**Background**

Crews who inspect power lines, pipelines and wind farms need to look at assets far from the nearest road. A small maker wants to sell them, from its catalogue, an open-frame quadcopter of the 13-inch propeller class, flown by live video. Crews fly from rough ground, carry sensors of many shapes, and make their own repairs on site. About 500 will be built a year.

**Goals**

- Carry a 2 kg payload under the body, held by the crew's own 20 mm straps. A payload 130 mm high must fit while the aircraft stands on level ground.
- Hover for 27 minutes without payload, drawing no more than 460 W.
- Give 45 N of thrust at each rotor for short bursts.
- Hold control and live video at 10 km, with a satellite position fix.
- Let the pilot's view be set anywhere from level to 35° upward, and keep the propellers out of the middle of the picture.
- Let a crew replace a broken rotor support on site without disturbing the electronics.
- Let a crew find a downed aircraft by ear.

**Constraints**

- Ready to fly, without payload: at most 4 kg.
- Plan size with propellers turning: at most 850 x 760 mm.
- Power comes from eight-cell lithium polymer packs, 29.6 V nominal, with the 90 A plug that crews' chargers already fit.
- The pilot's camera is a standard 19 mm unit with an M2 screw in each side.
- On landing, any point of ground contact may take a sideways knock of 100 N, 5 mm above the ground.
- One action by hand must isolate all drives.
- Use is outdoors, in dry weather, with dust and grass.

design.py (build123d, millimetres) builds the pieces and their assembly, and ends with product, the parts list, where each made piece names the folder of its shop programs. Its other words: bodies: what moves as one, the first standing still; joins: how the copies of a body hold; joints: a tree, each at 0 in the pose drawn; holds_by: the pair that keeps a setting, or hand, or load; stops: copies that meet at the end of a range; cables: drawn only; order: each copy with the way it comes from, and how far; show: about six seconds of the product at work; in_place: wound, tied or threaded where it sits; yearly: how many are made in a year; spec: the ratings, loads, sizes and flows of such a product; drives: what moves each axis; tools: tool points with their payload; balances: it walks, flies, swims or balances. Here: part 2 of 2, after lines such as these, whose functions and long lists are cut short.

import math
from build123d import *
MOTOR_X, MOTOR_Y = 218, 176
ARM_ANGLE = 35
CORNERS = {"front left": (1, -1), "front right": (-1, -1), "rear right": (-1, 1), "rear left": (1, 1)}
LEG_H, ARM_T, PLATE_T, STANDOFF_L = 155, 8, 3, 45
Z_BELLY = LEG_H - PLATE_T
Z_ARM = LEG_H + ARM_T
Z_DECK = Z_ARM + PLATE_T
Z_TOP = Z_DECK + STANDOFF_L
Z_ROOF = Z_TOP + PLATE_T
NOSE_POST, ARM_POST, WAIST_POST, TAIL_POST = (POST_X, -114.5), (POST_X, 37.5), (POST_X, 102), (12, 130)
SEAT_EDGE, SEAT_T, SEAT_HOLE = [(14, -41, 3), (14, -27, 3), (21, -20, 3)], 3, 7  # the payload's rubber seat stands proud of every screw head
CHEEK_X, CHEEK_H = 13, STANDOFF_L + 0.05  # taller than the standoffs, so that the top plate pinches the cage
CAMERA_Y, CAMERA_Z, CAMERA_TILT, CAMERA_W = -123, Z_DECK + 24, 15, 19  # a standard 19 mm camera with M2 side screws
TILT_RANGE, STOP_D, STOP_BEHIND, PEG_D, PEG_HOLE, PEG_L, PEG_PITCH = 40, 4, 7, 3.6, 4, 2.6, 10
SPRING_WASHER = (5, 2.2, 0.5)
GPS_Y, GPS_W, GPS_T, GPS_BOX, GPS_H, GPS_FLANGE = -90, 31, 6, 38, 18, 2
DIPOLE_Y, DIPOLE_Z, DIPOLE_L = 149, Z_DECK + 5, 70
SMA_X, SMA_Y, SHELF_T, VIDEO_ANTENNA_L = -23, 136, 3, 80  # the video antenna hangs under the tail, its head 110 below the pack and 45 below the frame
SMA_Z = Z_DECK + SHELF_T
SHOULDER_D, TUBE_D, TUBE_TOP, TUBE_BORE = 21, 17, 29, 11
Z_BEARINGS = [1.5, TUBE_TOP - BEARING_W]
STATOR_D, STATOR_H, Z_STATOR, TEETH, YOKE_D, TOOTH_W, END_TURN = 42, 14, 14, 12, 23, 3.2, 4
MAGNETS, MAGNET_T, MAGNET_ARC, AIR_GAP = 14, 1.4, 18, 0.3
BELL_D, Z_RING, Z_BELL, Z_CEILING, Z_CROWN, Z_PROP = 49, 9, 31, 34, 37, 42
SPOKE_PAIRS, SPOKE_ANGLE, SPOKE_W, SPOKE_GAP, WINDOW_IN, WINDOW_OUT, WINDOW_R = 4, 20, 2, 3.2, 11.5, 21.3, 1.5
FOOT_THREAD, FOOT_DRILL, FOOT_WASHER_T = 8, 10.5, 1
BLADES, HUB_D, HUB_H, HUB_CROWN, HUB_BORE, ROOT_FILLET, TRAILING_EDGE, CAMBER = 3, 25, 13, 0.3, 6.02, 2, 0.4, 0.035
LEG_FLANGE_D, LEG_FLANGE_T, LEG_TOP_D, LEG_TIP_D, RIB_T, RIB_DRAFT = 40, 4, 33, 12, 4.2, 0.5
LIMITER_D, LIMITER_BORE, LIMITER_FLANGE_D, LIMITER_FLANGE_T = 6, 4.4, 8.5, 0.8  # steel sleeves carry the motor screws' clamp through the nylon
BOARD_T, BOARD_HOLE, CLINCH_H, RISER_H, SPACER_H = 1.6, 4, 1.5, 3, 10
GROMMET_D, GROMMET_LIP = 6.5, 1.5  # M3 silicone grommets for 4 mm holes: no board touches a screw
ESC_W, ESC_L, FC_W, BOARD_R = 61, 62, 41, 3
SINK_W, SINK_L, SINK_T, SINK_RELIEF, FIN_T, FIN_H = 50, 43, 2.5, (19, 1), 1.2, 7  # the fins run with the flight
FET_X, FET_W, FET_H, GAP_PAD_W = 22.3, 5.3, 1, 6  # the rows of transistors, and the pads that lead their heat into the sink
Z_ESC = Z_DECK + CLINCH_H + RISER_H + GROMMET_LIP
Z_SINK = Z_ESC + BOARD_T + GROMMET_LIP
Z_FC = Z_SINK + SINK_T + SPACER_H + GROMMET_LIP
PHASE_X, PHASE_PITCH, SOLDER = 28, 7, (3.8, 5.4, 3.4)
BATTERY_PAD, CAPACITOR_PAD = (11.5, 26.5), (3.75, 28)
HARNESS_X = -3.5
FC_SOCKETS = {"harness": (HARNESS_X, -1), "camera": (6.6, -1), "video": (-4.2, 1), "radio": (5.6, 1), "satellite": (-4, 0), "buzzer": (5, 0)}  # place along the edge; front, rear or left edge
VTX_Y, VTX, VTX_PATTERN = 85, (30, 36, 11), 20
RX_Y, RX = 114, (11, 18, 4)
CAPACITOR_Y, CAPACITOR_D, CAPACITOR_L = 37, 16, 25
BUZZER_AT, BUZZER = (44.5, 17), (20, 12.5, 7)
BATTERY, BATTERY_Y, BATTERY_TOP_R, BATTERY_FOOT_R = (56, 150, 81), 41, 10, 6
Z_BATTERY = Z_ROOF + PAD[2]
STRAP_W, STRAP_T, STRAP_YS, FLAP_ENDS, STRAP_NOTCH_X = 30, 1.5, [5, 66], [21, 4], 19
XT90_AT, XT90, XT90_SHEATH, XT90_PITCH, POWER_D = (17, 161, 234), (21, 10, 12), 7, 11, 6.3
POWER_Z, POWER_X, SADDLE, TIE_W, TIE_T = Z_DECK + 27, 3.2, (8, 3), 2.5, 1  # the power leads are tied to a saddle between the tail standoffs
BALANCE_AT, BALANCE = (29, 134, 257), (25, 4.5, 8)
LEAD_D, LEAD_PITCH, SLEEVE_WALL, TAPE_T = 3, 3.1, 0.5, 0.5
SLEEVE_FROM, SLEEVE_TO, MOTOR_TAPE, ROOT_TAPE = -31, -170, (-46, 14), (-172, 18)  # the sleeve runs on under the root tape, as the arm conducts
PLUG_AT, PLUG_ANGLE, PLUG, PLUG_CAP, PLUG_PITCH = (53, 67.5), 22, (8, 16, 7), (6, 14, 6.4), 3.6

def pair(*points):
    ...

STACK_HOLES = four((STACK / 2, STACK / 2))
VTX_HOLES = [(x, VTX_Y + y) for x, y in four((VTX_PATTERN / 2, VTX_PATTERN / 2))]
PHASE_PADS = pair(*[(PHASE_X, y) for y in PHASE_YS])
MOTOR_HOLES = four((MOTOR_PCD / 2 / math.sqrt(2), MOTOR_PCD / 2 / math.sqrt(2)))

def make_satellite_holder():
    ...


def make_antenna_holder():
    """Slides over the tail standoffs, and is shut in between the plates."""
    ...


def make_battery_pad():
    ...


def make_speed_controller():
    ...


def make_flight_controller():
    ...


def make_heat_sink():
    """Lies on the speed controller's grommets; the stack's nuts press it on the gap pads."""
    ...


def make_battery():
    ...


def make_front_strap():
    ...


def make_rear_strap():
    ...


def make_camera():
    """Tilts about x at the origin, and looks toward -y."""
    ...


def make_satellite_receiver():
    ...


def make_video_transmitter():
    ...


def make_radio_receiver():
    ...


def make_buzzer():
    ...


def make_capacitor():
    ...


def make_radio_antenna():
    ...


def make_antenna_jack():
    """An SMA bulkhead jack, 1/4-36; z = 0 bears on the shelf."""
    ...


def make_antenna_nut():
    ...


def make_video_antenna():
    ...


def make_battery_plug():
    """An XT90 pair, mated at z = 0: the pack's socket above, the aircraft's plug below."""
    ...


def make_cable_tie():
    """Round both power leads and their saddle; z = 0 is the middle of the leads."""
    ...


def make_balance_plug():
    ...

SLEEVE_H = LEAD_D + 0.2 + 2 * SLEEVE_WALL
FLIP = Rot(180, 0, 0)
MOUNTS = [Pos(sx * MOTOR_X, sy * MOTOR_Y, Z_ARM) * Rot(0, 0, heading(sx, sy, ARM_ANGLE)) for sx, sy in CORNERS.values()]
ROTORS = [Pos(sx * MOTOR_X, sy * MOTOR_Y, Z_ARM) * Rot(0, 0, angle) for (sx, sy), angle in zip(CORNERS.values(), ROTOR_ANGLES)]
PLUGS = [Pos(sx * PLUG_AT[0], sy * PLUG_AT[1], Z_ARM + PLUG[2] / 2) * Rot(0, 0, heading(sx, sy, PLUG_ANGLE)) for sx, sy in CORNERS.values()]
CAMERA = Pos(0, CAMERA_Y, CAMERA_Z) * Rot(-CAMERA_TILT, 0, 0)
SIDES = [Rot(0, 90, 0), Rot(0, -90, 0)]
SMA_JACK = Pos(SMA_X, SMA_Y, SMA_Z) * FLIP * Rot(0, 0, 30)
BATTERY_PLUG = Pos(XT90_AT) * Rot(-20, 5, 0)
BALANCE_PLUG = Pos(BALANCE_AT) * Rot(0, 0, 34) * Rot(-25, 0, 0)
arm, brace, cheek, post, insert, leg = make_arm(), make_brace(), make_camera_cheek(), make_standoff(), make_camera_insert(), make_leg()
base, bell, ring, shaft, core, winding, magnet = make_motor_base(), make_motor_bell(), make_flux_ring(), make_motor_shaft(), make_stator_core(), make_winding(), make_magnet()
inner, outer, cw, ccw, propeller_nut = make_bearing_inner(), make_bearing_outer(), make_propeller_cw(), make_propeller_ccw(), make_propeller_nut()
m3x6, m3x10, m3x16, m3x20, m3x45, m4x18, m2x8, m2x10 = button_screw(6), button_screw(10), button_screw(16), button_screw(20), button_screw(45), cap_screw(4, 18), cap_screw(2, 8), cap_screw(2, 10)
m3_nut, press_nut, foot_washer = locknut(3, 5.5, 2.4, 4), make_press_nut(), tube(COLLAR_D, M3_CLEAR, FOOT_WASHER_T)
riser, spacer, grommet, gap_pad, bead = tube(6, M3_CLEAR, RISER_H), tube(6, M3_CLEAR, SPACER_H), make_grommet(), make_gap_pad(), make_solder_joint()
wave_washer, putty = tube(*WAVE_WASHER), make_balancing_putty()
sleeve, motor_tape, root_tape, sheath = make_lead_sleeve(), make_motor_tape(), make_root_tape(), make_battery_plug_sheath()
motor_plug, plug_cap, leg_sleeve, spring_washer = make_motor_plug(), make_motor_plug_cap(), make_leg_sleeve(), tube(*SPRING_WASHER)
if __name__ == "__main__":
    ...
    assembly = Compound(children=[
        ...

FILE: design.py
        *[Pos(0, CAMERA_Y, CAMERA_Z) * Rot(-TILT_RANGE / 2, 0, 0) * side * Pos(0, 0, CAMERA_W / 2) * Rot(0, 0, 90) * insert for side in SIDES],  # Camera insert
        CAMERA * make_camera(),  # Camera-1
        *[CAMERA * side * Pos(0, 0, CHEEK_X + PLATE_T) * spring_washer for side in SIDES],  # Camera washer
        *[CAMERA * side * Pos(0, 0, CHEEK_X + PLATE_T + SPRING_WASHER[2]) * m2x10 for side in SIDES],  # Camera screw
        Pos(0, GPS_Y, Z_ROOF) * make_satellite_holder(),  # Satellite holder-1
        Pos(0, GPS_Y, Z_ROOF + GPS_H + 1 - GPS_T) * make_satellite_receiver(),  # Satellite receiver-1
        *[m * Pos(0, 0, -ARM_T) * leg for m in MOUNTS],  # Leg
        *[m * Pos(x, y, -ARM_T - LEG_FLANGE_T) * leg_sleeve for m in MOUNTS for x, y in MOTOR_HOLES],  # Leg sleeve
        *[m * Pos(x, y, -ARM_T - LEG_FLANGE_T - LIMITER_FLANGE_T) * FLIP * m4x18 for m in MOUNTS for x, y in MOTOR_HOLES],  # Motor screw
        *[m * base for m in MOUNTS],  # Motor base
        *[m * Pos(0, 0, Z_STATOR) * core for m in MOUNTS],  # Stator core
        *[m * Pos(0, 0, Z_STATOR) * winding for m in MOUNTS],  # Winding
        *[m * Pos(0, 0, z) * outer for m in MOUNTS for z in Z_BEARINGS],  # Bearing outer
        *[r * Pos(0, 0, z) * inner for r in ROTORS for z in Z_BEARINGS],  # Bearing inner
        *[r * Pos(0, 0, TUBE_TOP) * wave_washer for r in ROTORS],  # Wave washer
        *[r * shaft for r in ROTORS],  # Motor shaft
        *[r * Rot(0, 0, SPOKE_ANGLE) * bell for r in ROTORS],  # Motor bell
        *[r * ring for r in ROTORS],  # Flux ring
        *[r * Pos(0, 0, Z_STATOR) * Rot(0, 0, SPOKE_ANGLE - MAGNET_ARC / 2 + k * 360 / MAGNETS) * magnet for r in ROTORS for k in range(MAGNETS)],  # Magnet
        *[r * Pos(0, 0, Z_RING + 1) * putty for r in ROTORS],  # Balancing putty
        *[r * Pos(0, 0, Z_BEARINGS[0] - FOOT_WASHER_T) * foot_washer for r in ROTORS],  # Foot washer
        *[r * Pos(0, 0, Z_BEARINGS[0] - FOOT_WASHER_T) * FLIP * m3x6 for r in ROTORS],  # Foot screw
        *[r * Pos(0, 0, Z_PROP) * cw for r in ROTORS[0::2]],  # Propeller CW
        *[r * Pos(0, 0, Z_PROP) * ccw for r in ROTORS[1::2]],  # Propeller CCW
        *[r * Pos(0, 0, Z_PROP + HUB_H) * propeller_nut for r in ROTORS],  # Propeller nut
        *[m * sleeve for m in MOUNTS],  # Lead sleeve
        *[m * motor_tape for m in MOUNTS],  # Motor tape
        *[m * root_tape for m in MOUNTS],  # Root tape
        *[p * motor_plug for p in PLUGS],  # Motor plug
        *[p * Rot(0, 0, turn) * Pos(PLUG[0], 0, 0) * plug_cap for p in PLUGS for turn in (0, 180)],  # Motor plug cap
        *[Pos(x, y, Z_BELLY) * FLIP * m3x45 for x, y in STACK_HOLES],  # Stack screw
        *[Pos(x, y, Z_DECK + CLINCH_H) * riser for x, y in STACK_HOLES],  # Stack riser
        *[Pos(x, y, z) * grommet for z in (Z_ESC, Z_FC) for x, y in STACK_HOLES],  # Stack grommet
        Pos(0, 0, Z_ESC) * make_speed_controller(),  # Speed controller-1
        *[Pos(x, y, Z_ESC + BOARD_T) * bead for x, y in PHASE_PADS],  # Solder joint
        *[Pos(x, y, Z_ESC + BOARD_T) * gap_pad for x, y in pair(((SINK_W - GAP_PAD_W) / 2, 0))],  # Gap pad
        Pos(0, 0, Z_SINK) * make_heat_sink(),  # Heat sink-1
        *[Pos(x, y, Z_SINK + SINK_T) * spacer for x, y in STACK_HOLES],  # Stack spacer
        Pos(0, 0, Z_FC) * make_flight_controller(),  # Flight controller-1
        *[Pos(x, y, Z_FC + BOARD_T + GROMMET_LIP) * m3_nut for x, y in STACK_HOLES],  # Stack nut
        Pos(0, CAPACITOR_Y, Z_DECK + CAPACITOR_D / 2) * Rot(-90, 0, 0) * make_capacitor(),  # Capacitor-1
        Pos(0, VTX_Y, Z_DECK) * make_video_transmitter(),  # Video transmitter-1
        *[Pos(x, y, Z_ARM) * FLIP * m2x8 for x, y in VTX_HOLES],  # Transmitter screw
        Pos(0, RX_Y, Z_DECK) * make_radio_receiver(),  # Radio receiver-1
        Pos(*BUZZER_AT, Z_DECK) * Rot(0, 0, ARM_ANGLE) * make_buzzer(),  # Buzzer-1
        Pos(0, 0, Z_DECK) * make_antenna_holder(),  # Antenna holder-1
        Pos(0, TAIL_POST[1], POWER_Z) * make_cable_tie(),  # Cable tie-1
        Pos(0, DIPOLE_Y, DIPOLE_Z) * make_radio_antenna(),  # Radio antenna-1
        SMA_JACK * make_antenna_jack(),  # Antenna jack-1
        SMA_JACK * Pos(0, 0, SHELF_T) * make_antenna_nut(),  # Antenna nut-1
        SMA_JACK * Pos(0, 0, 5.5) * make_video_antenna(),  # Video antenna-1
        Pos(0, BATTERY_Y, Z_ROOF) * make_battery_pad(),  # Battery pad-1
        Pos(0, BATTERY_Y, Z_BATTERY) * make_battery(),  # Battery-1
        Pos(0, STRAP_YS[0], Z_BATTERY) * make_front_strap(),  # Front strap-1
        Pos(0, STRAP_YS[1], Z_BATTERY) * make_rear_strap(),  # Rear strap-1
        BATTERY_PLUG * make_battery_plug(),  # Battery plug-1
        *[BATTERY_PLUG * Rot(turn, 0, 0) * Pos(0, 0, XT90[2]) * sheath for turn in (0, 180)],  # Battery plug sheath
        BALANCE_PLUG * make_balance_plug(),  # Balance plug-1
    ])


# ---------------------------------------------------------------- Wiring
def lead(d, colour, *stations, place=Location(), start_on="frame"):
    """A cable through (point, direction) stations, which are given in the frame of place."""
    through = [["frame", [round(v, 2) for v in (place * Pos(point)).position], [round(v, 3) for v in (Rot(*place.orientation) * Pos(Vector(way).normalized())).position]] for point, way in stations]
    through[0][0] = start_on
    return {"d": d, "finish": colour + " plastic", "through": through}


def at(place, point, way):
    return tuple((place * Pos(point)).position), tuple((Rot(*place.orientation) * Pos(way)).position)


def socket(name, shift=0):
    """The mouth of one of the flight controller's sockets, and the way into it."""
    along, edge = FC_SOCKETS[name]
    z, mouth = Z_FC + BOARD_T + 1.5, FC_W / 2 - 1
    return ((along + shift, edge * mouth, z), (0, -edge, 0)) if edge else ((mouth, along + shift, z), (-1, 0, 0))


def cores(*colours):
    """The cores of a flat lead at 1 mm pitch, each with its distance from the middle."""
    return [(k - (len(colours) - 1) / 2, colour) for k, colour in enumerate(colours)]


def phase_leads(mount, plug, sx, sy):
    """From the winding along the arm to the plug, and from the plug over the arm's root to the speed controller's pads."""
    leads, reach, low, pad_z = [], PLUG[0] + PLUG_CAP[0], SLEEVE_H / 2, Z_ESC + BOARD_T + LEAD_D / 2
    for k in (-1, 0, 1):
        across, pole = sx * sy * k * LEAD_PITCH, sx * sy * k * PLUG_PITCH
        leads.append(lead(LEAD_D, "black", at(mount, (-14.5, across, Z_STATOR - END_TURN), (-0.5, 0, -1)), at(mount, (-27, across, low), (-1, 0, 0)),
                          *[at(mount, (u, across, low), (-1, 0, 0)) for u in (SLEEVE_FROM - 4, SLEEVE_TO)], at(plug, (reach, pole, 0), (-1, 0, 0)), at(plug, (PLUG[0], pole, 0), (-1, 0, 0))))
        leads.append(lead(LEAD_D, "black", *[at(plug, (-x, pole, 0), (-1, 0, 0)) for x in (PLUG[0], reach)], ((sx * (25.5 - 3.4 * k), sy * (52 + 1.2 * k), 176.3), (-0.28 * sx, -0.66 * sy, 0.8)),
                          ((sx * (29.5 - 3.6 * k), sy * 38, 184), (0.65 * sx, -sy, 0)), ((sx * (33 - 3.6 * k), sy * (24 + 4.5 * k), 180.5), (0, -sy, -0.45)),
                          ((sx * PHASE_X, sy * PHASE_PITCH * (1.5 + k), pad_z), (-0.55 * (1 - k) * sx, -sy, -0.4))))
    return leads


def battery_leads(side, colour):
    """8 AWG: from the pack to its plug, and from the aircraft's plug to the speed controller."""
    pole, end, rear = side * XT90_PITCH / 2, XT90[2] + XT90_SHEATH, BATTERY_Y + BATTERY[1] / 2
    return [lead(POWER_D, colour, ((pole, rear, 270), (0, 1, 0.3)), ((pole + 8, 147, 272), (0.45, 1, -0.3)), *[at(BATTERY_PLUG, (pole, 0, z), (0, 0, -1)) for z in (end, XT90[2])]),
            lead(POWER_D, colour, *[at(BATTERY_PLUG, (pole, 0, -z), (0, 0, -1)) for z in (XT90[2], end)], ((side * POWER_X, TAIL_POST[1], POWER_Z), (-0.1, -1, 0)), ((side * 4.5, 105, 192), (0.1 * side, -1, -0.05)),
                 ((side * BATTERY_PAD[0], 58, 184), (0, -1, -0.3)), ((side * BATTERY_PAD[0], BATTERY_PAD[1], Z_ESC + BOARD_T + POWER_D / 2), (0, -1, 0)))]


def balance_lead(k):
    return lead(1.3, "red" if k == 4 else "black", ((1.5 * k - 6, BATTERY_Y + BATTERY[1] / 2, 288), (0, 1, 0.5)), ((1.7 * k + 17, 134 + 0.2 * k, 289), (1, 0.5, -0.6)),
                at(BALANCE_PLUG, (2.5 * k, 0, BALANCE[2]), (0, 0, -1)))


# Rails
#   Pack, 8S, 29.6 V (33.6 V full): XT90 plug and 8 AWG to the speed controller, with 1000 uF and a 36 V suppressor across its pads. Pulling the plug cuts every drive.
#     Hover takes 16 A, or 32 A with the payload. All current returns through a shunt of 0.125 milliohm, whose signal (12.5 mV/A) reaches the four channels and the flight controller.
#     A motor's 65 A peak flows while it speeds up, at part duty, and so takes less than that from the pack. A channel that loses its back-EMF, as with a fouled propeller, shuts off.
#     A flight pack has no fuse or cut-out, which would drop the aircraft: the flight controller counts its charge and lands, and the charger watches each cell through the balance plug.
#   Each motor: one channel of the speed controller (65 A), three 16 AWG leads through a three-pole plug. It has no brake or encoder; the channel senses back-EMF.
#     The four bridges lose some 25 W at 30 A a motor, 50 W at full throttle and 90 W at 65 A; sink and board shed 1 W/K in the rotors' wash.
#   Pack voltage, behind two 1 A fuses on the speed controller, one for the controls and one for the video: nine-way harness to the flight controller
#     (two plus, two minus, the current signal and four throttle signals).
#   12 V, 1.5 A, from a current-limited step-down converter of its own: video transmitter, on two cores each for plus and minus. A short there leaves the controls alive.
#   5 V, 1 A, from the flight controller's other converter: camera, radio receiver, satellite receiver and buzzer.
#     On the bench, USB feeds this rail alone: a diode ahead of the converter keeps it off the pack's rail, and 1k in each throttle signal off the unpowered channels.
#     No two sockets have the same number of poles: harness 9, video 7, satellite 6, radio 4, camera 3, buzzer 2.
#   3.3 V, 0.3 A, from 5 V: processor, inertial sensor, barometer and on-screen display. The pilot's disarm switch, or a lost signal, stops the motors through the receiver.
#   The frame conducts: self-fusing silicone tape covers the motors' leads from plug to board, and the pack's leads where they pass the plates.
CABLES = [
    *[wire for mount, plug, corner in zip(MOUNTS, PLUGS, CORNERS.values()) for wire in phase_leads(mount, plug, *corner)],
    *battery_leads(1, "red"), *battery_leads(-1, "black"), *[balance_lead(k) for k in range(-4, 5)],
    *[lead(0.8, colour, ((x, CAPACITOR_Y, Z_DECK + 11), (0, -1, 0)), ((x, CAPACITOR_PAD[1] + 3.4, Z_DECK + 11), (0, -1, 0)), ((x, CAPACITOR_PAD[1], Z_ESC + BOARD_T), (0, 0, -1)))
      for x, colour in ((CAPACITOR_PAD[0], "red"), (-CAPACITOR_PAD[0], "black"))],
    *[lead(0.9, colour, ((HARNESS_X + k, 1 - ESC_L / 2, Z_ESC + BOARD_T + 1.5), (0, -1, 0)), ((HARNESS_X + k, -7 - ESC_L / 2, (Z_ESC + Z_FC) / 2 + 3), (0, 0, 1)),
           ((HARNESS_X + k, 1 - ESC_L / 2, Z_FC + BOARD_T + 1.5), (0, 1, 0)), socket("harness", k)) for k, colour in cores("red", "red", "black", "black", "yellow", *4 * ["white"])],
    *[lead(0.9, colour, at(CAMERA, (k, 10, 2), (0, 1, 0)), ((3 + k, -92, 180), (0.1, 1, 0)), ((6 + k, -58, 191), (0, 1, 0.1)), socket("camera", k), start_on="camera")
      for k, colour in cores("red", "black", "yellow")],
    *[lead(0.9, colour, ((k, GPS_Y, Z_ROOF + GPS_H - GPS_T - 2), (0, 0, -1)), ((k, GPS_Y + 1, Z_TOP), (0, 0.2, -1)), ((7 + k, -60, 203), (0.2, 1, 0)), ((13 + k, -28, 203), (0.5, 1, 0)),
           ((26 + k, -12, 197), (0.3, 1, -0.7)), socket("satellite", k)) for k, colour in cores("red", "black", "yellow", "white", "green", "blue")],
    *[lead(0.9, colour, ((k - 5.25, VTX_Y - 12, Z_DECK + VTX[2]), (0, 0, 1)), ((k - 4.5, 56, 191), (0, -1, 0.1)), socket("video", k))
      for k, colour in cores("white", "black", "yellow", "black", "black", "red", "red")],
    *[lead(0.9, colour, ((k, RX_Y - 5, Z_DECK + RX[2]), (0, -0.3, 1)), ((k + 1, 92, 182), (0, -1, 0.1)), ((k + 3.5, 56, 190), (0, -1, 0.2)), socket("radio", k))
      for k, colour in cores("white", "yellow", "black", "red")],
    *[lead(0.9, colour, ((BUZZER_AT[0] + 2 - k, BUZZER_AT[1], Z_DECK + BUZZER[2]), (0, 0, 1)), ((43 - k, 11, 185), (-0.4, -0.5, 1)), ((31, 5.5 + k, 192), (-1, -0.2, 0)), socket("buzzer", k))
      for k, colour in cores("red", "black")],
    lead(1.8, "black", ((-7, VTX_Y + VTX[1] / 2, Z_DECK + 6), (0, 1, 0)), ((-16, 117, 179), (-0.7, 1, 0.7)), ((SMA_X + 0.5, SMA_Y - 7, SMA_Z + 16), (-0.2, 1, 0)), ((SMA_X, SMA_Y, SMA_Z + 7), (0, 0, -1))),
    lead(1.1, "black", ((0, RX_Y + 2, Z_DECK + RX[2]), (0, 1, 0.6)), ((0, 125, DIPOLE_Z + 0.6), (0, 1, 0)), ((0, DIPOLE_Y - 2, DIPOLE_Z), (0, 1, 0))),
]


# ---------------------------------------------------------------- Product
def copies(name, first, last):
    return [f"{name}-{k}" for k in range(first, last + 1)]


def of_motor(n, name, each=1):
    return copies(name, (n - 1) * each + 1, n * each)


def put(names, way=(0, 0, 1), travel=60):
    return {"put": [names] if isinstance(names, str) else names, "from": list(way), "travel": travel}


def thread(d, pitch, start, end, male=False):
    return {"male": male, "d": d, "pitch": pitch, "from": list(start), "to": list(end)}


def made(folder, material, finish, **more):
    return {"folder": folder, "material": material, "finish": finish, **more}


def bought(name, material, finish, grams, **more):
    return {"bought": name, "material": material, "finish": finish, "grams": grams, **more}


def motor_steps(n):
    """Stator and rotor are built aside, and the rotor is balanced. The motor drops into the arm's bore, the leg enters it from below, and four screws join all three."""
    lower, upper = ([f"Bearing outer-{k}", f"Bearing inner-{k}"] for k in (2 * n - 1, 2 * n))
    return [
        {"group": f"rotor {n}", "steps": [{"put": [f"Motor bell-{n}"]}, put(f"Motor shaft-{n}", BELOW), put(f"Flux ring-{n}", BELOW), put(of_motor(n, "Magnet", MAGNETS), BELOW),
                                          put(f"Balancing putty-{n}", BELOW)]},
        # The rotor's oiled journal slides into the upper inner ring. The lower bearing follows under a punch on its outer ring, so no force passes the balls.
        {"group": f"motor {n}", "steps": [{"put": [f"Motor base-{n}"]}, put(upper), put([f"Stator core-{n}", f"Winding-{n}"]), put(f"Wave washer-{n}"), put(f"@rotor {n}"),
                                          put(lower, BELOW), put(f"Foot washer-{n}", BELOW), put(f"Foot screw-{n}", BELOW)]},
        {"group": f"leg {n}", "steps": [{"put": [f"Leg-{n}"]}, put(of_motor(n, "Leg sleeve", 4), BELOW, 30)]},
        put(f"@motor {n}"), put(f"@leg {n}", BELOW), put(of_motor(n, "Motor screw", 4), BELOW, 30),
    ]


def plug_steps(plug, caps, way):
    return [{"group": plug.lower(), "steps": [{"put": [plug]}, put(caps[0], way, 20), put(caps[1], [-v for v in way], 20)]}, put("@" + plug.lower())]


BELOW, LEFT, RIGHT = (0, 0, -1), (1, 0, 0), (-1, 0, 0)
MOTORS = dict(enumerate(CORNERS, 1))
PROPELLERS = {1: "Propeller CW-1", 2: "Propeller CCW-1", 3: "Propeller CW-2", 4: "Propeller CCW-2"}
CARBON = ("carbon fibre laminate", "#27262a plastic")
BLACK, YELLOW = "#1b1b1d plastic", "#f2b632 plastic"
STATOR = "wound stator 42 x 14 mm, 12 teeth, 380 rpm/V, 33.6 V, 65 A peak"
STRAP = "hook-and-loop strap 30 x 400 with buckle"
BATTERY_PLUG_SET, MOTOR_PLUG_SET = "XT90 plug and socket with sheaths, 90 A", "three-pole motor plug and socket with caps, 60 A"
SMA = (6.35, 0.706)

product = {
    "name": "Long-range FPV quadcopter, 13 inch",
    "yearly": 500,
    "pieces": {
        "Arm": made("arm", *CARBON),
        "Brace": made("brace", *CARBON),
        "Bottom plate": made("bottom_plate", *CARBON),
        "Main plate": made("main_plate", *CARBON),
        "Top plate": made("top_plate", *CARBON),
        "Camera cheek": made("camera_cheek", *CARBON),
        "Standoff": made("standoff", "aluminium 6061-T6", "black anodised"),
        "Cross standoff": made("cross_standoff", "aluminium 6061-T6", "black anodised"),
        "Camera insert": made("camera_insert", "PA12", BLACK),
        "Satellite holder": made("satellite_holder", "PA12", BLACK),
        "Antenna holder": made("antenna_holder", "PA12", BLACK),
        "Battery pad": made("battery_pad", "rubber CR", "black rubber"),
        "Payload pad": made("payload_pad", "rubber CR", "black rubber"),
        "Heat sink": made("heat_sink", "aluminium 6063-T6", "black anodised"),
        "Leg": made("leg", "PA6-GF30", "#242326 plastic"),
        "Motor base": made("motor_base", "aluminium 6061-T6", "black anodised"),
        "Motor bell": made("motor_bell", "aluminium 6061-T6", "black anodised"),
        "Flux ring": made("flux_ring", "mild steel S235", "black paint"),
        "Motor shaft": made("motor_shaft", "stainless steel 420", "stainless steel"),
        "Propeller CW": made("propeller_cw", "PA6-GF30", "#2b2a2d plastic"),
        "Propeller CCW": made("propeller_ccw", "PA6-GF30", "#2b2a2d plastic"),
        "Speed controller": made("speed_controller", "FR4", BLACK),
        "Flight controller": made("flight_controller", "FR4", BLACK),
        "Stator core": bought(STATOR, "electrical steel M270-35A", "blackened steel", 68),
        "Winding": bought(STATOR, "copper", "#3a2016 paint", 42),
        "Magnet": bought("arc magnet N52SH, 14 x 7 x 1.4", "neodymium", "nickel", 1),
        "Bearing outer": {"bought": "BEARING 686"},
        "Bearing inner": {"bought": "BEARING 686"},
        "Foot washer": bought("shim washer 3.2 x 8 x 1", "stainless steel 304", "stainless steel", 0.3),
        "Foot screw": {"bought": "ISO7380 M3x6"},
        "Wave washer": bought("crest-to-crest wave washer 6.2 x 8.4, three turns of 0.2 strip with 2.5 waves each, 1.6 high when free, 14 N at 0.9", "stainless spring steel 301", "stainless steel", 0.12),
        "Balancing putty": bought("epoxy balancing putty", "epoxy", "#2f6fb5 plastic", 0.04),
        "Leg sleeve": bought("flanged compression limiter for M4, knurled, 6 x 4", "steel", "zinc steel", 0.65),
        "Motor screw": {"bought": "ISO4762 M4x18"},
        "Propeller nut": bought("flanged nylon-insert lock nut DIN 6926 M6", "steel", "zinc steel", 3.6, threads=[thread(6, 1, (0, 0, 0), (0, 0, 5.7))]),
        "Brace bolt": {"bought": "ISO7380 M3x16"},
        "Brace nut": {"bought": "ISO10511 M3"},
        "Press nut": {"bought": "CLINCH M3"},
        "Arm bolt": {"bought": "ISO7380 M3x16"},
        "Standoff bolt": {"bought": "ISO7380 M3x20"},
        "Deck screw": {"bought": "ISO7380 M3x10"},
        "Top screw": {"bought": "ISO7380 M3x10"},
        "Holder screw": {"bought": "ISO7380 M3x10", "finish": "stainless steel"},
        "Cage screw": {"bought": "ISO7380 M3x10"},
        "Camera washer": bought("conical spring washer DIN 6796 M2, 2.2 x 5 x 0.4, 0.6 high when free", "spring steel", "blackened steel", 0.05),
        "Camera screw": {"bought": "ISO4762 M2x10"},
        "Transmitter screw": {"bought": "ISO4762 M2x8"},
        "Stack screw": bought("button head screw M3 x 45, threaded to the head", "steel", "blackened steel", 2.2, threads=[thread(3, 0.5, (0, 0, -45), (0, 0, 0), male=True)]),
        "Stack nut": {"bought": "ISO10511 M3"},
        "Stack riser": bought("nylon spacer 3.2 x 6 x 3", "PA6", BLACK, 0.07),
        "Stack spacer": bought("nylon spacer 3.2 x 6 x 10", "PA6", BLACK, 0.25),
        "Stack grommet": bought("silicone grommet M3 for a 4 mm hole in a 1.6 mm board", "silicone", "#c2255c rubber", 0.1),
        "Gap pad": bought("thermal gap pad 6 x 43 x 2, 6 W/mK, insulating, tacky", "silicone", "dark grey rubber", 1),
        "Solder joint": bought("solder SAC305", "tin", "tin", 0.3),
        "Camera": bought("FPV camera, 19 mm, with brass M2 bushes, 5 V 0.6 W", "ABS", BLACK, 9, threads=[thread(2, 0.4, (s * CAMERA_W / 2, 0, 0), (s * (CAMERA_W / 2 - 4.5), 0, 0)) for s in (1, -1)]),
        "Satellite receiver": bought("GNSS receiver with patch antenna and compass, 5 V 0.25 W", "ceramic", "#ece4e2 plastic", 18),
        "Video transmitter": bought("5.8 GHz video transmitter with heat sink, 7 to 36 V, 15 W, 3 W output", "aluminium 6061-T6", "black anodised", 22,
                                    threads=[thread(2, 0.4, (x, y - VTX_Y, 0), (x, y - VTX_Y, 6)) for x, y in VTX_HOLES]),
        "Radio receiver": bought("2.4 GHz control receiver in its sleeve, 5 V 0.5 W", "FR4", BLACK, 1.5),
        "Radio antenna": bought("2.4 GHz T antenna", "TPU", BLACK, 1),
        "Video antenna": bought("5.8 GHz antenna on an 80 mm stalk, SMA", "PC", BLACK, 9, threads=[thread(*SMA, (0, 0, 0), (0, 0, 4.5))]),
        "Antenna jack": bought("SMA bulkhead jack on its pigtail", "brass C360", "brass", 3, threads=[thread(*SMA, (0, 0, 10), (0, 0, 0), male=True)]),
        "Antenna nut": bought("SMA nut 1/4-36", "brass C360", "brass", 0.4, threads=[thread(*SMA, (0, 0, 0), (0, 0, 2))]),
        "Buzzer": bought("finder buzzer in its sleeve, 5 V 0.15 W", "ABS", BLACK, 3),
        "Capacitor": bought("low-ESR electrolytic capacitor 1000 uF 50 V, 16 x 25", "aluminium", BLACK, 7.5),
        "Battery": bought("lithium polymer pack 8S 29.6 V 9 Ah 25C (50C in bursts), with balance lead", "lithium polymer cells", "#222224 plastic", 1450),
        "Front strap": bought(STRAP, "fabric", "#161618 fabric", 11),
        "Rear strap": bought(STRAP + ", rear", "fabric", "#161618 fabric", 11),
        "Battery plug": bought(BATTERY_PLUG_SET, "PA6", YELLOW, 13),
        "Battery plug sheath": bought(BATTERY_PLUG_SET, "PA6", "#8c8a8e plastic", 1),
        "Balance plug": bought("JST XH balance plug, 9 poles", "PA6", "white plastic", 1),
        "Motor plug": bought(MOTOR_PLUG_SET, "PA6", YELLOW, 4.4),
        "Motor plug cap": bought(MOTOR_PLUG_SET, "PA6", "#55525a plastic", 0.4),
        "Cable tie": bought("cable tie 2.5 x 100", "PA6", BLACK, 0.2),
        "Lead sleeve": bought("braided sleeve 8 mm", "fabric", "#1c1c1e fabric", 1),
        "Motor tape": bought("cloth tape 14 mm", "fabric", "#1c1c1e fabric", 0.3),
        "Root tape": bought("cloth tape 18 mm", "fabric", "#1c1c1e fabric", 0.4),
    },
    "bodies": {
        "frame": ["Bottom plate-1"],
        **{f"{corner} rotor": [f"Motor shaft-{n}", f"Motor bell-{n}", f"Flux ring-{n}", *of_motor(n, "Magnet", MAGNETS), *of_motor(n, "Bearing inner", 2),
                               f"Wave washer-{n}", f"Balancing putty-{n}", f"Foot washer-{n}", f"Foot screw-{n}", PROPELLERS[n], f"Propeller nut-{n}"] for n, corner in MOTORS.items()},
        "camera": ["Camera-1", *copies("Camera screw", 1, 2), *copies("Camera washer", 1, 2)],
    },
    "joins": [
        *[[nut, "Main plate-1", "press"] for nut in copies("Press nut", 1, 12)],  # their shanks are knurled, and bite 0.1 into the laminate
        *[join for n in MOTORS for join in (
            [f"Stator core-{n}", f"Motor base-{n}", "glue"], [f"Motor shaft-{n}", f"Motor bell-{n}", "press"], [f"Flux ring-{n}", f"Motor bell-{n}", "glue"],
            # Medium thread lock, which a key undoes; the frame's other screws in metal take it too
            [f"Foot screw-{n}", f"Motor shaft-{n}", "glue"], *[[screw, f"Motor base-{n}", "glue"] for screw in of_motor(n, "Motor screw", 4)],
            *[[magnet, f"Flux ring-{n}", "glue"] for magnet in of_motor(n, "Magnet", MAGNETS)], [f"Balancing putty-{n}", f"Flux ring-{n}", "glue"],
            *[[sleeve, f"Leg-{n}", "press"] for sleeve in of_motor(n, "Leg sleeve", 4)],
            *[[ring, f"Motor base-{n}", "press"] for ring in of_motor(n, "Bearing outer", 2)],
            [f"Motor tape-{n}", f"Arm-{n}", "glue"], [f"Motor tape-{n}", f"Lead sleeve-{n}", "glue"], [f"Root tape-{n}", f"Arm-{n}", "glue"], [f"Root tape-{n}", f"Lead sleeve-{n}", "glue"])],
        # Double-sided tape holds the receivers, the buzzer and the pads; silicone the capacitor and the antenna
        ["Satellite receiver-1", "Satellite holder-1", "glue"], ["Radio receiver-1", "Main plate-1", "glue"], ["Capacitor-1", "Main plate-1", "glue"],
        ["Buzzer-1", "Main plate-1", "glue"], ["Radio antenna-1", "Antenna holder-1", "glue"], ["Battery pad-1", "Top plate-1", "glue"], ["Payload pad-1", "Bottom plate-1", "glue"],
        *[[pad, "Heat sink-1", "glue"] for pad in copies("Gap pad", 1, 2)], *[[bead, "Speed controller-1", "solder"] for bead in copies("Solder joint", 1, 12)],
        *[[band, held, "tie"] for band in ("Front strap-1", "Rear strap-1") for held in ("Battery-1", "Top plate-1")],  # closed by hook and loop, and opened for each change of pack
        ["Cable tie-1", "Antenna holder-1", "tie"],
    ],
    "joints": [
        *[{"name": corner, "type": "hinge", "on": "frame", "moves": f"{corner} rotor", "at": [sx * MOTOR_X, sy * MOTOR_Y, Z_ARM + Z_STATOR], "axis": [0, 0, 1]} for corner, (sx, sy) in CORNERS.items()],
        {"name": "camera tilt", "type": "hinge", "on": "frame", "moves": "camera", "at": [0, CAMERA_Y, CAMERA_Z], "axis": [-1, 0, 0], "range": [-CAMERA_TILT, TILT_RANGE - CAMERA_TILT],
         "holds_by": ["Camera insert-1", "Camera-1"]},
    ],
    "stops": [{"joint": "camera tilt", "at": end, "between": ["Camera-1", "Camera insert-1"]} for end in (-CAMERA_TILT, TILT_RANGE - CAMERA_TILT)],
    # 0.025 N m/A: 30 A rated, 65 A peak; 380 rpm/V x 29.6 V = 11,250 rpm
    "drives": [{"joint": corner, "by": [f"Stator core-{n}", f"Flux ring-{n}"], "rated": 0.75, "peak": 1.6, "speed": 67500, "brake": False} for n, corner in MOTORS.items()],
    "tools": [{"on": "Payload pad-1", "at": [0, 0, Z_BELLY - SEAT_T], "payload_kg": 2}],
    "balances": True,
    "cables": CABLES,
    "order": [
        {"put": ["Bottom plate-1"]}, *[put(arm) for arm in copies("Arm", 1, 4)],
        {"group": "deck", "steps": [{"put": ["Main plate-1"]}, put(copies("Press nut", 1, 12))]}, put("@deck"),
        put(copies("Arm bolt", 1, 8), BELOW), put(copies("Stack screw", 1, 4), BELOW),
        put(copies("Brace", 1, 2), BELOW), put(copies("Brace bolt", 1, 8)), put(copies("Brace nut", 1, 8), BELOW),
        *[step for n in MOTORS for step in motor_steps(n)],
        {"group": "speed controller", "steps": [{"put": ["Speed controller-1"]}, put(copies("Stack grommet", 1, 4), travel=10)]},
        {"group": "flight controller", "steps": [{"put": ["Flight controller-1"]}, put(copies("Stack grommet", 5, 8), travel=10)]},
        {"group": "sink", "steps": [{"put": ["Heat sink-1"]}, put(copies("Gap pad", 1, 2), BELOW, 10)]},
        put(copies("Stack riser", 1, 4)), put("@speed controller"), put("Capacitor-1"), put(copies("Solder joint", 1, 12)), put("@sink"),
        put(copies("Stack spacer", 1, 4)), put("@flight controller"), put(copies("Stack nut", 1, 4)),
        put("Video transmitter-1"), put(copies("Transmitter screw", 1, 4), BELOW), put("Radio receiver-1"), put("Buzzer-1"),
        # The sleeves and the plugs' caps are threaded on the leads before these are soldered, and come onto the aircraft with them
        put(copies("Lead sleeve", 1, 4)), {"put": copies("Motor tape", 1, 4) + copies("Root tape", 1, 4), "in_place": "wound"},
        *[step for n, place in enumerate(PLUGS, 1) for step in plug_steps(f"Motor plug-{n}", of_motor(n, "Motor plug cap", 2), at(place, (0, 0, 0), LEFT)[1])],
        put(copies("Standoff", 1, 10)), put(copies("Standoff bolt", 1, 4) + copies("Deck screw", 1, 6), BELOW),
        {"group": "tail", "steps": [{"put": ["Antenna holder-1"]}, put("Radio antenna-1"), put("Antenna jack-1"), put("Antenna nut-1", BELOW)]},
        put("@tail"), {"put": ["Cable tie-1"], "in_place": "wound"}, put("Video antenna-1", BELOW), put("Payload pad-1", BELOW),
        {"group": "cage", "steps": [{"put": ["Camera-1"]}, put("Camera insert-1", LEFT), put("Camera cheek-1", LEFT), put("Camera washer-1", LEFT), put("Camera screw-1", LEFT),
                                    put("Cross standoff-1", RIGHT), put("Cage screw-1", LEFT), put("Camera insert-2", RIGHT), put("Camera cheek-2", RIGHT),
                                    put("Camera washer-2", RIGHT), put("Camera screw-2", RIGHT), put("Cage screw-2", RIGHT)]},
        put("@cage"), put("Top plate-1"), put("Satellite holder-1"), put(copies("Top screw", 1, 8) + copies("Holder screw", 1, 2)), put("Satellite receiver-1"),
        put("Battery pad-1"), put("Battery-1", travel=100), {"put": ["Front strap-1", "Rear strap-1"], "in_place": "wound"},
        *plug_steps("Battery plug-1", copies("Battery plug sheath", 1, 2), at(BATTERY_PLUG, (0, 0, 0), (0, 0, 1))[1]), put("Balance plug-1"),
        put(list(PROPELLERS.values())), put(copies("Propeller nut", 1, 4)),
    ],
    "show": [
        {"move": {"camera tilt": -CAMERA_TILT}, "seconds": 0.5}, {"move": {"camera tilt": 20}, "seconds": 0.8},
        *[{"move": {corner: sx * sy * 360 * turn for (corner, (sx, sy)), turn in zip(CORNERS.items(), turns)}, "seconds": 1.6, "steady": True}
          for turns in ((2, 2, 2, 2), (5, 5, 6, 6), (9, 8, 10, 9))],
    ],
    "spec": {"grams": 3180, "volts": 29.6, "watts": 460, "run_hours": 0.45,  # in hover, unladen
             # Full thrust of one rotor; the body and payload that all four then lift; a motor's peak torque; a leg's knock on landing
             "loads": [{"on": "Motor shaft-1", "newtons": 45, "way": [0, 0, 1]}, {"on": "Bottom plate-1", "newtons": 140, "way": [0, 0, -1]},
                       {"joint": "front left", "newton_metres": 1.6}, {"on": "Leg-1", "newtons": 100, "way": [0, 1, 0], "at": [MOTOR_X, -MOTOR_Y, 5]}]},
}
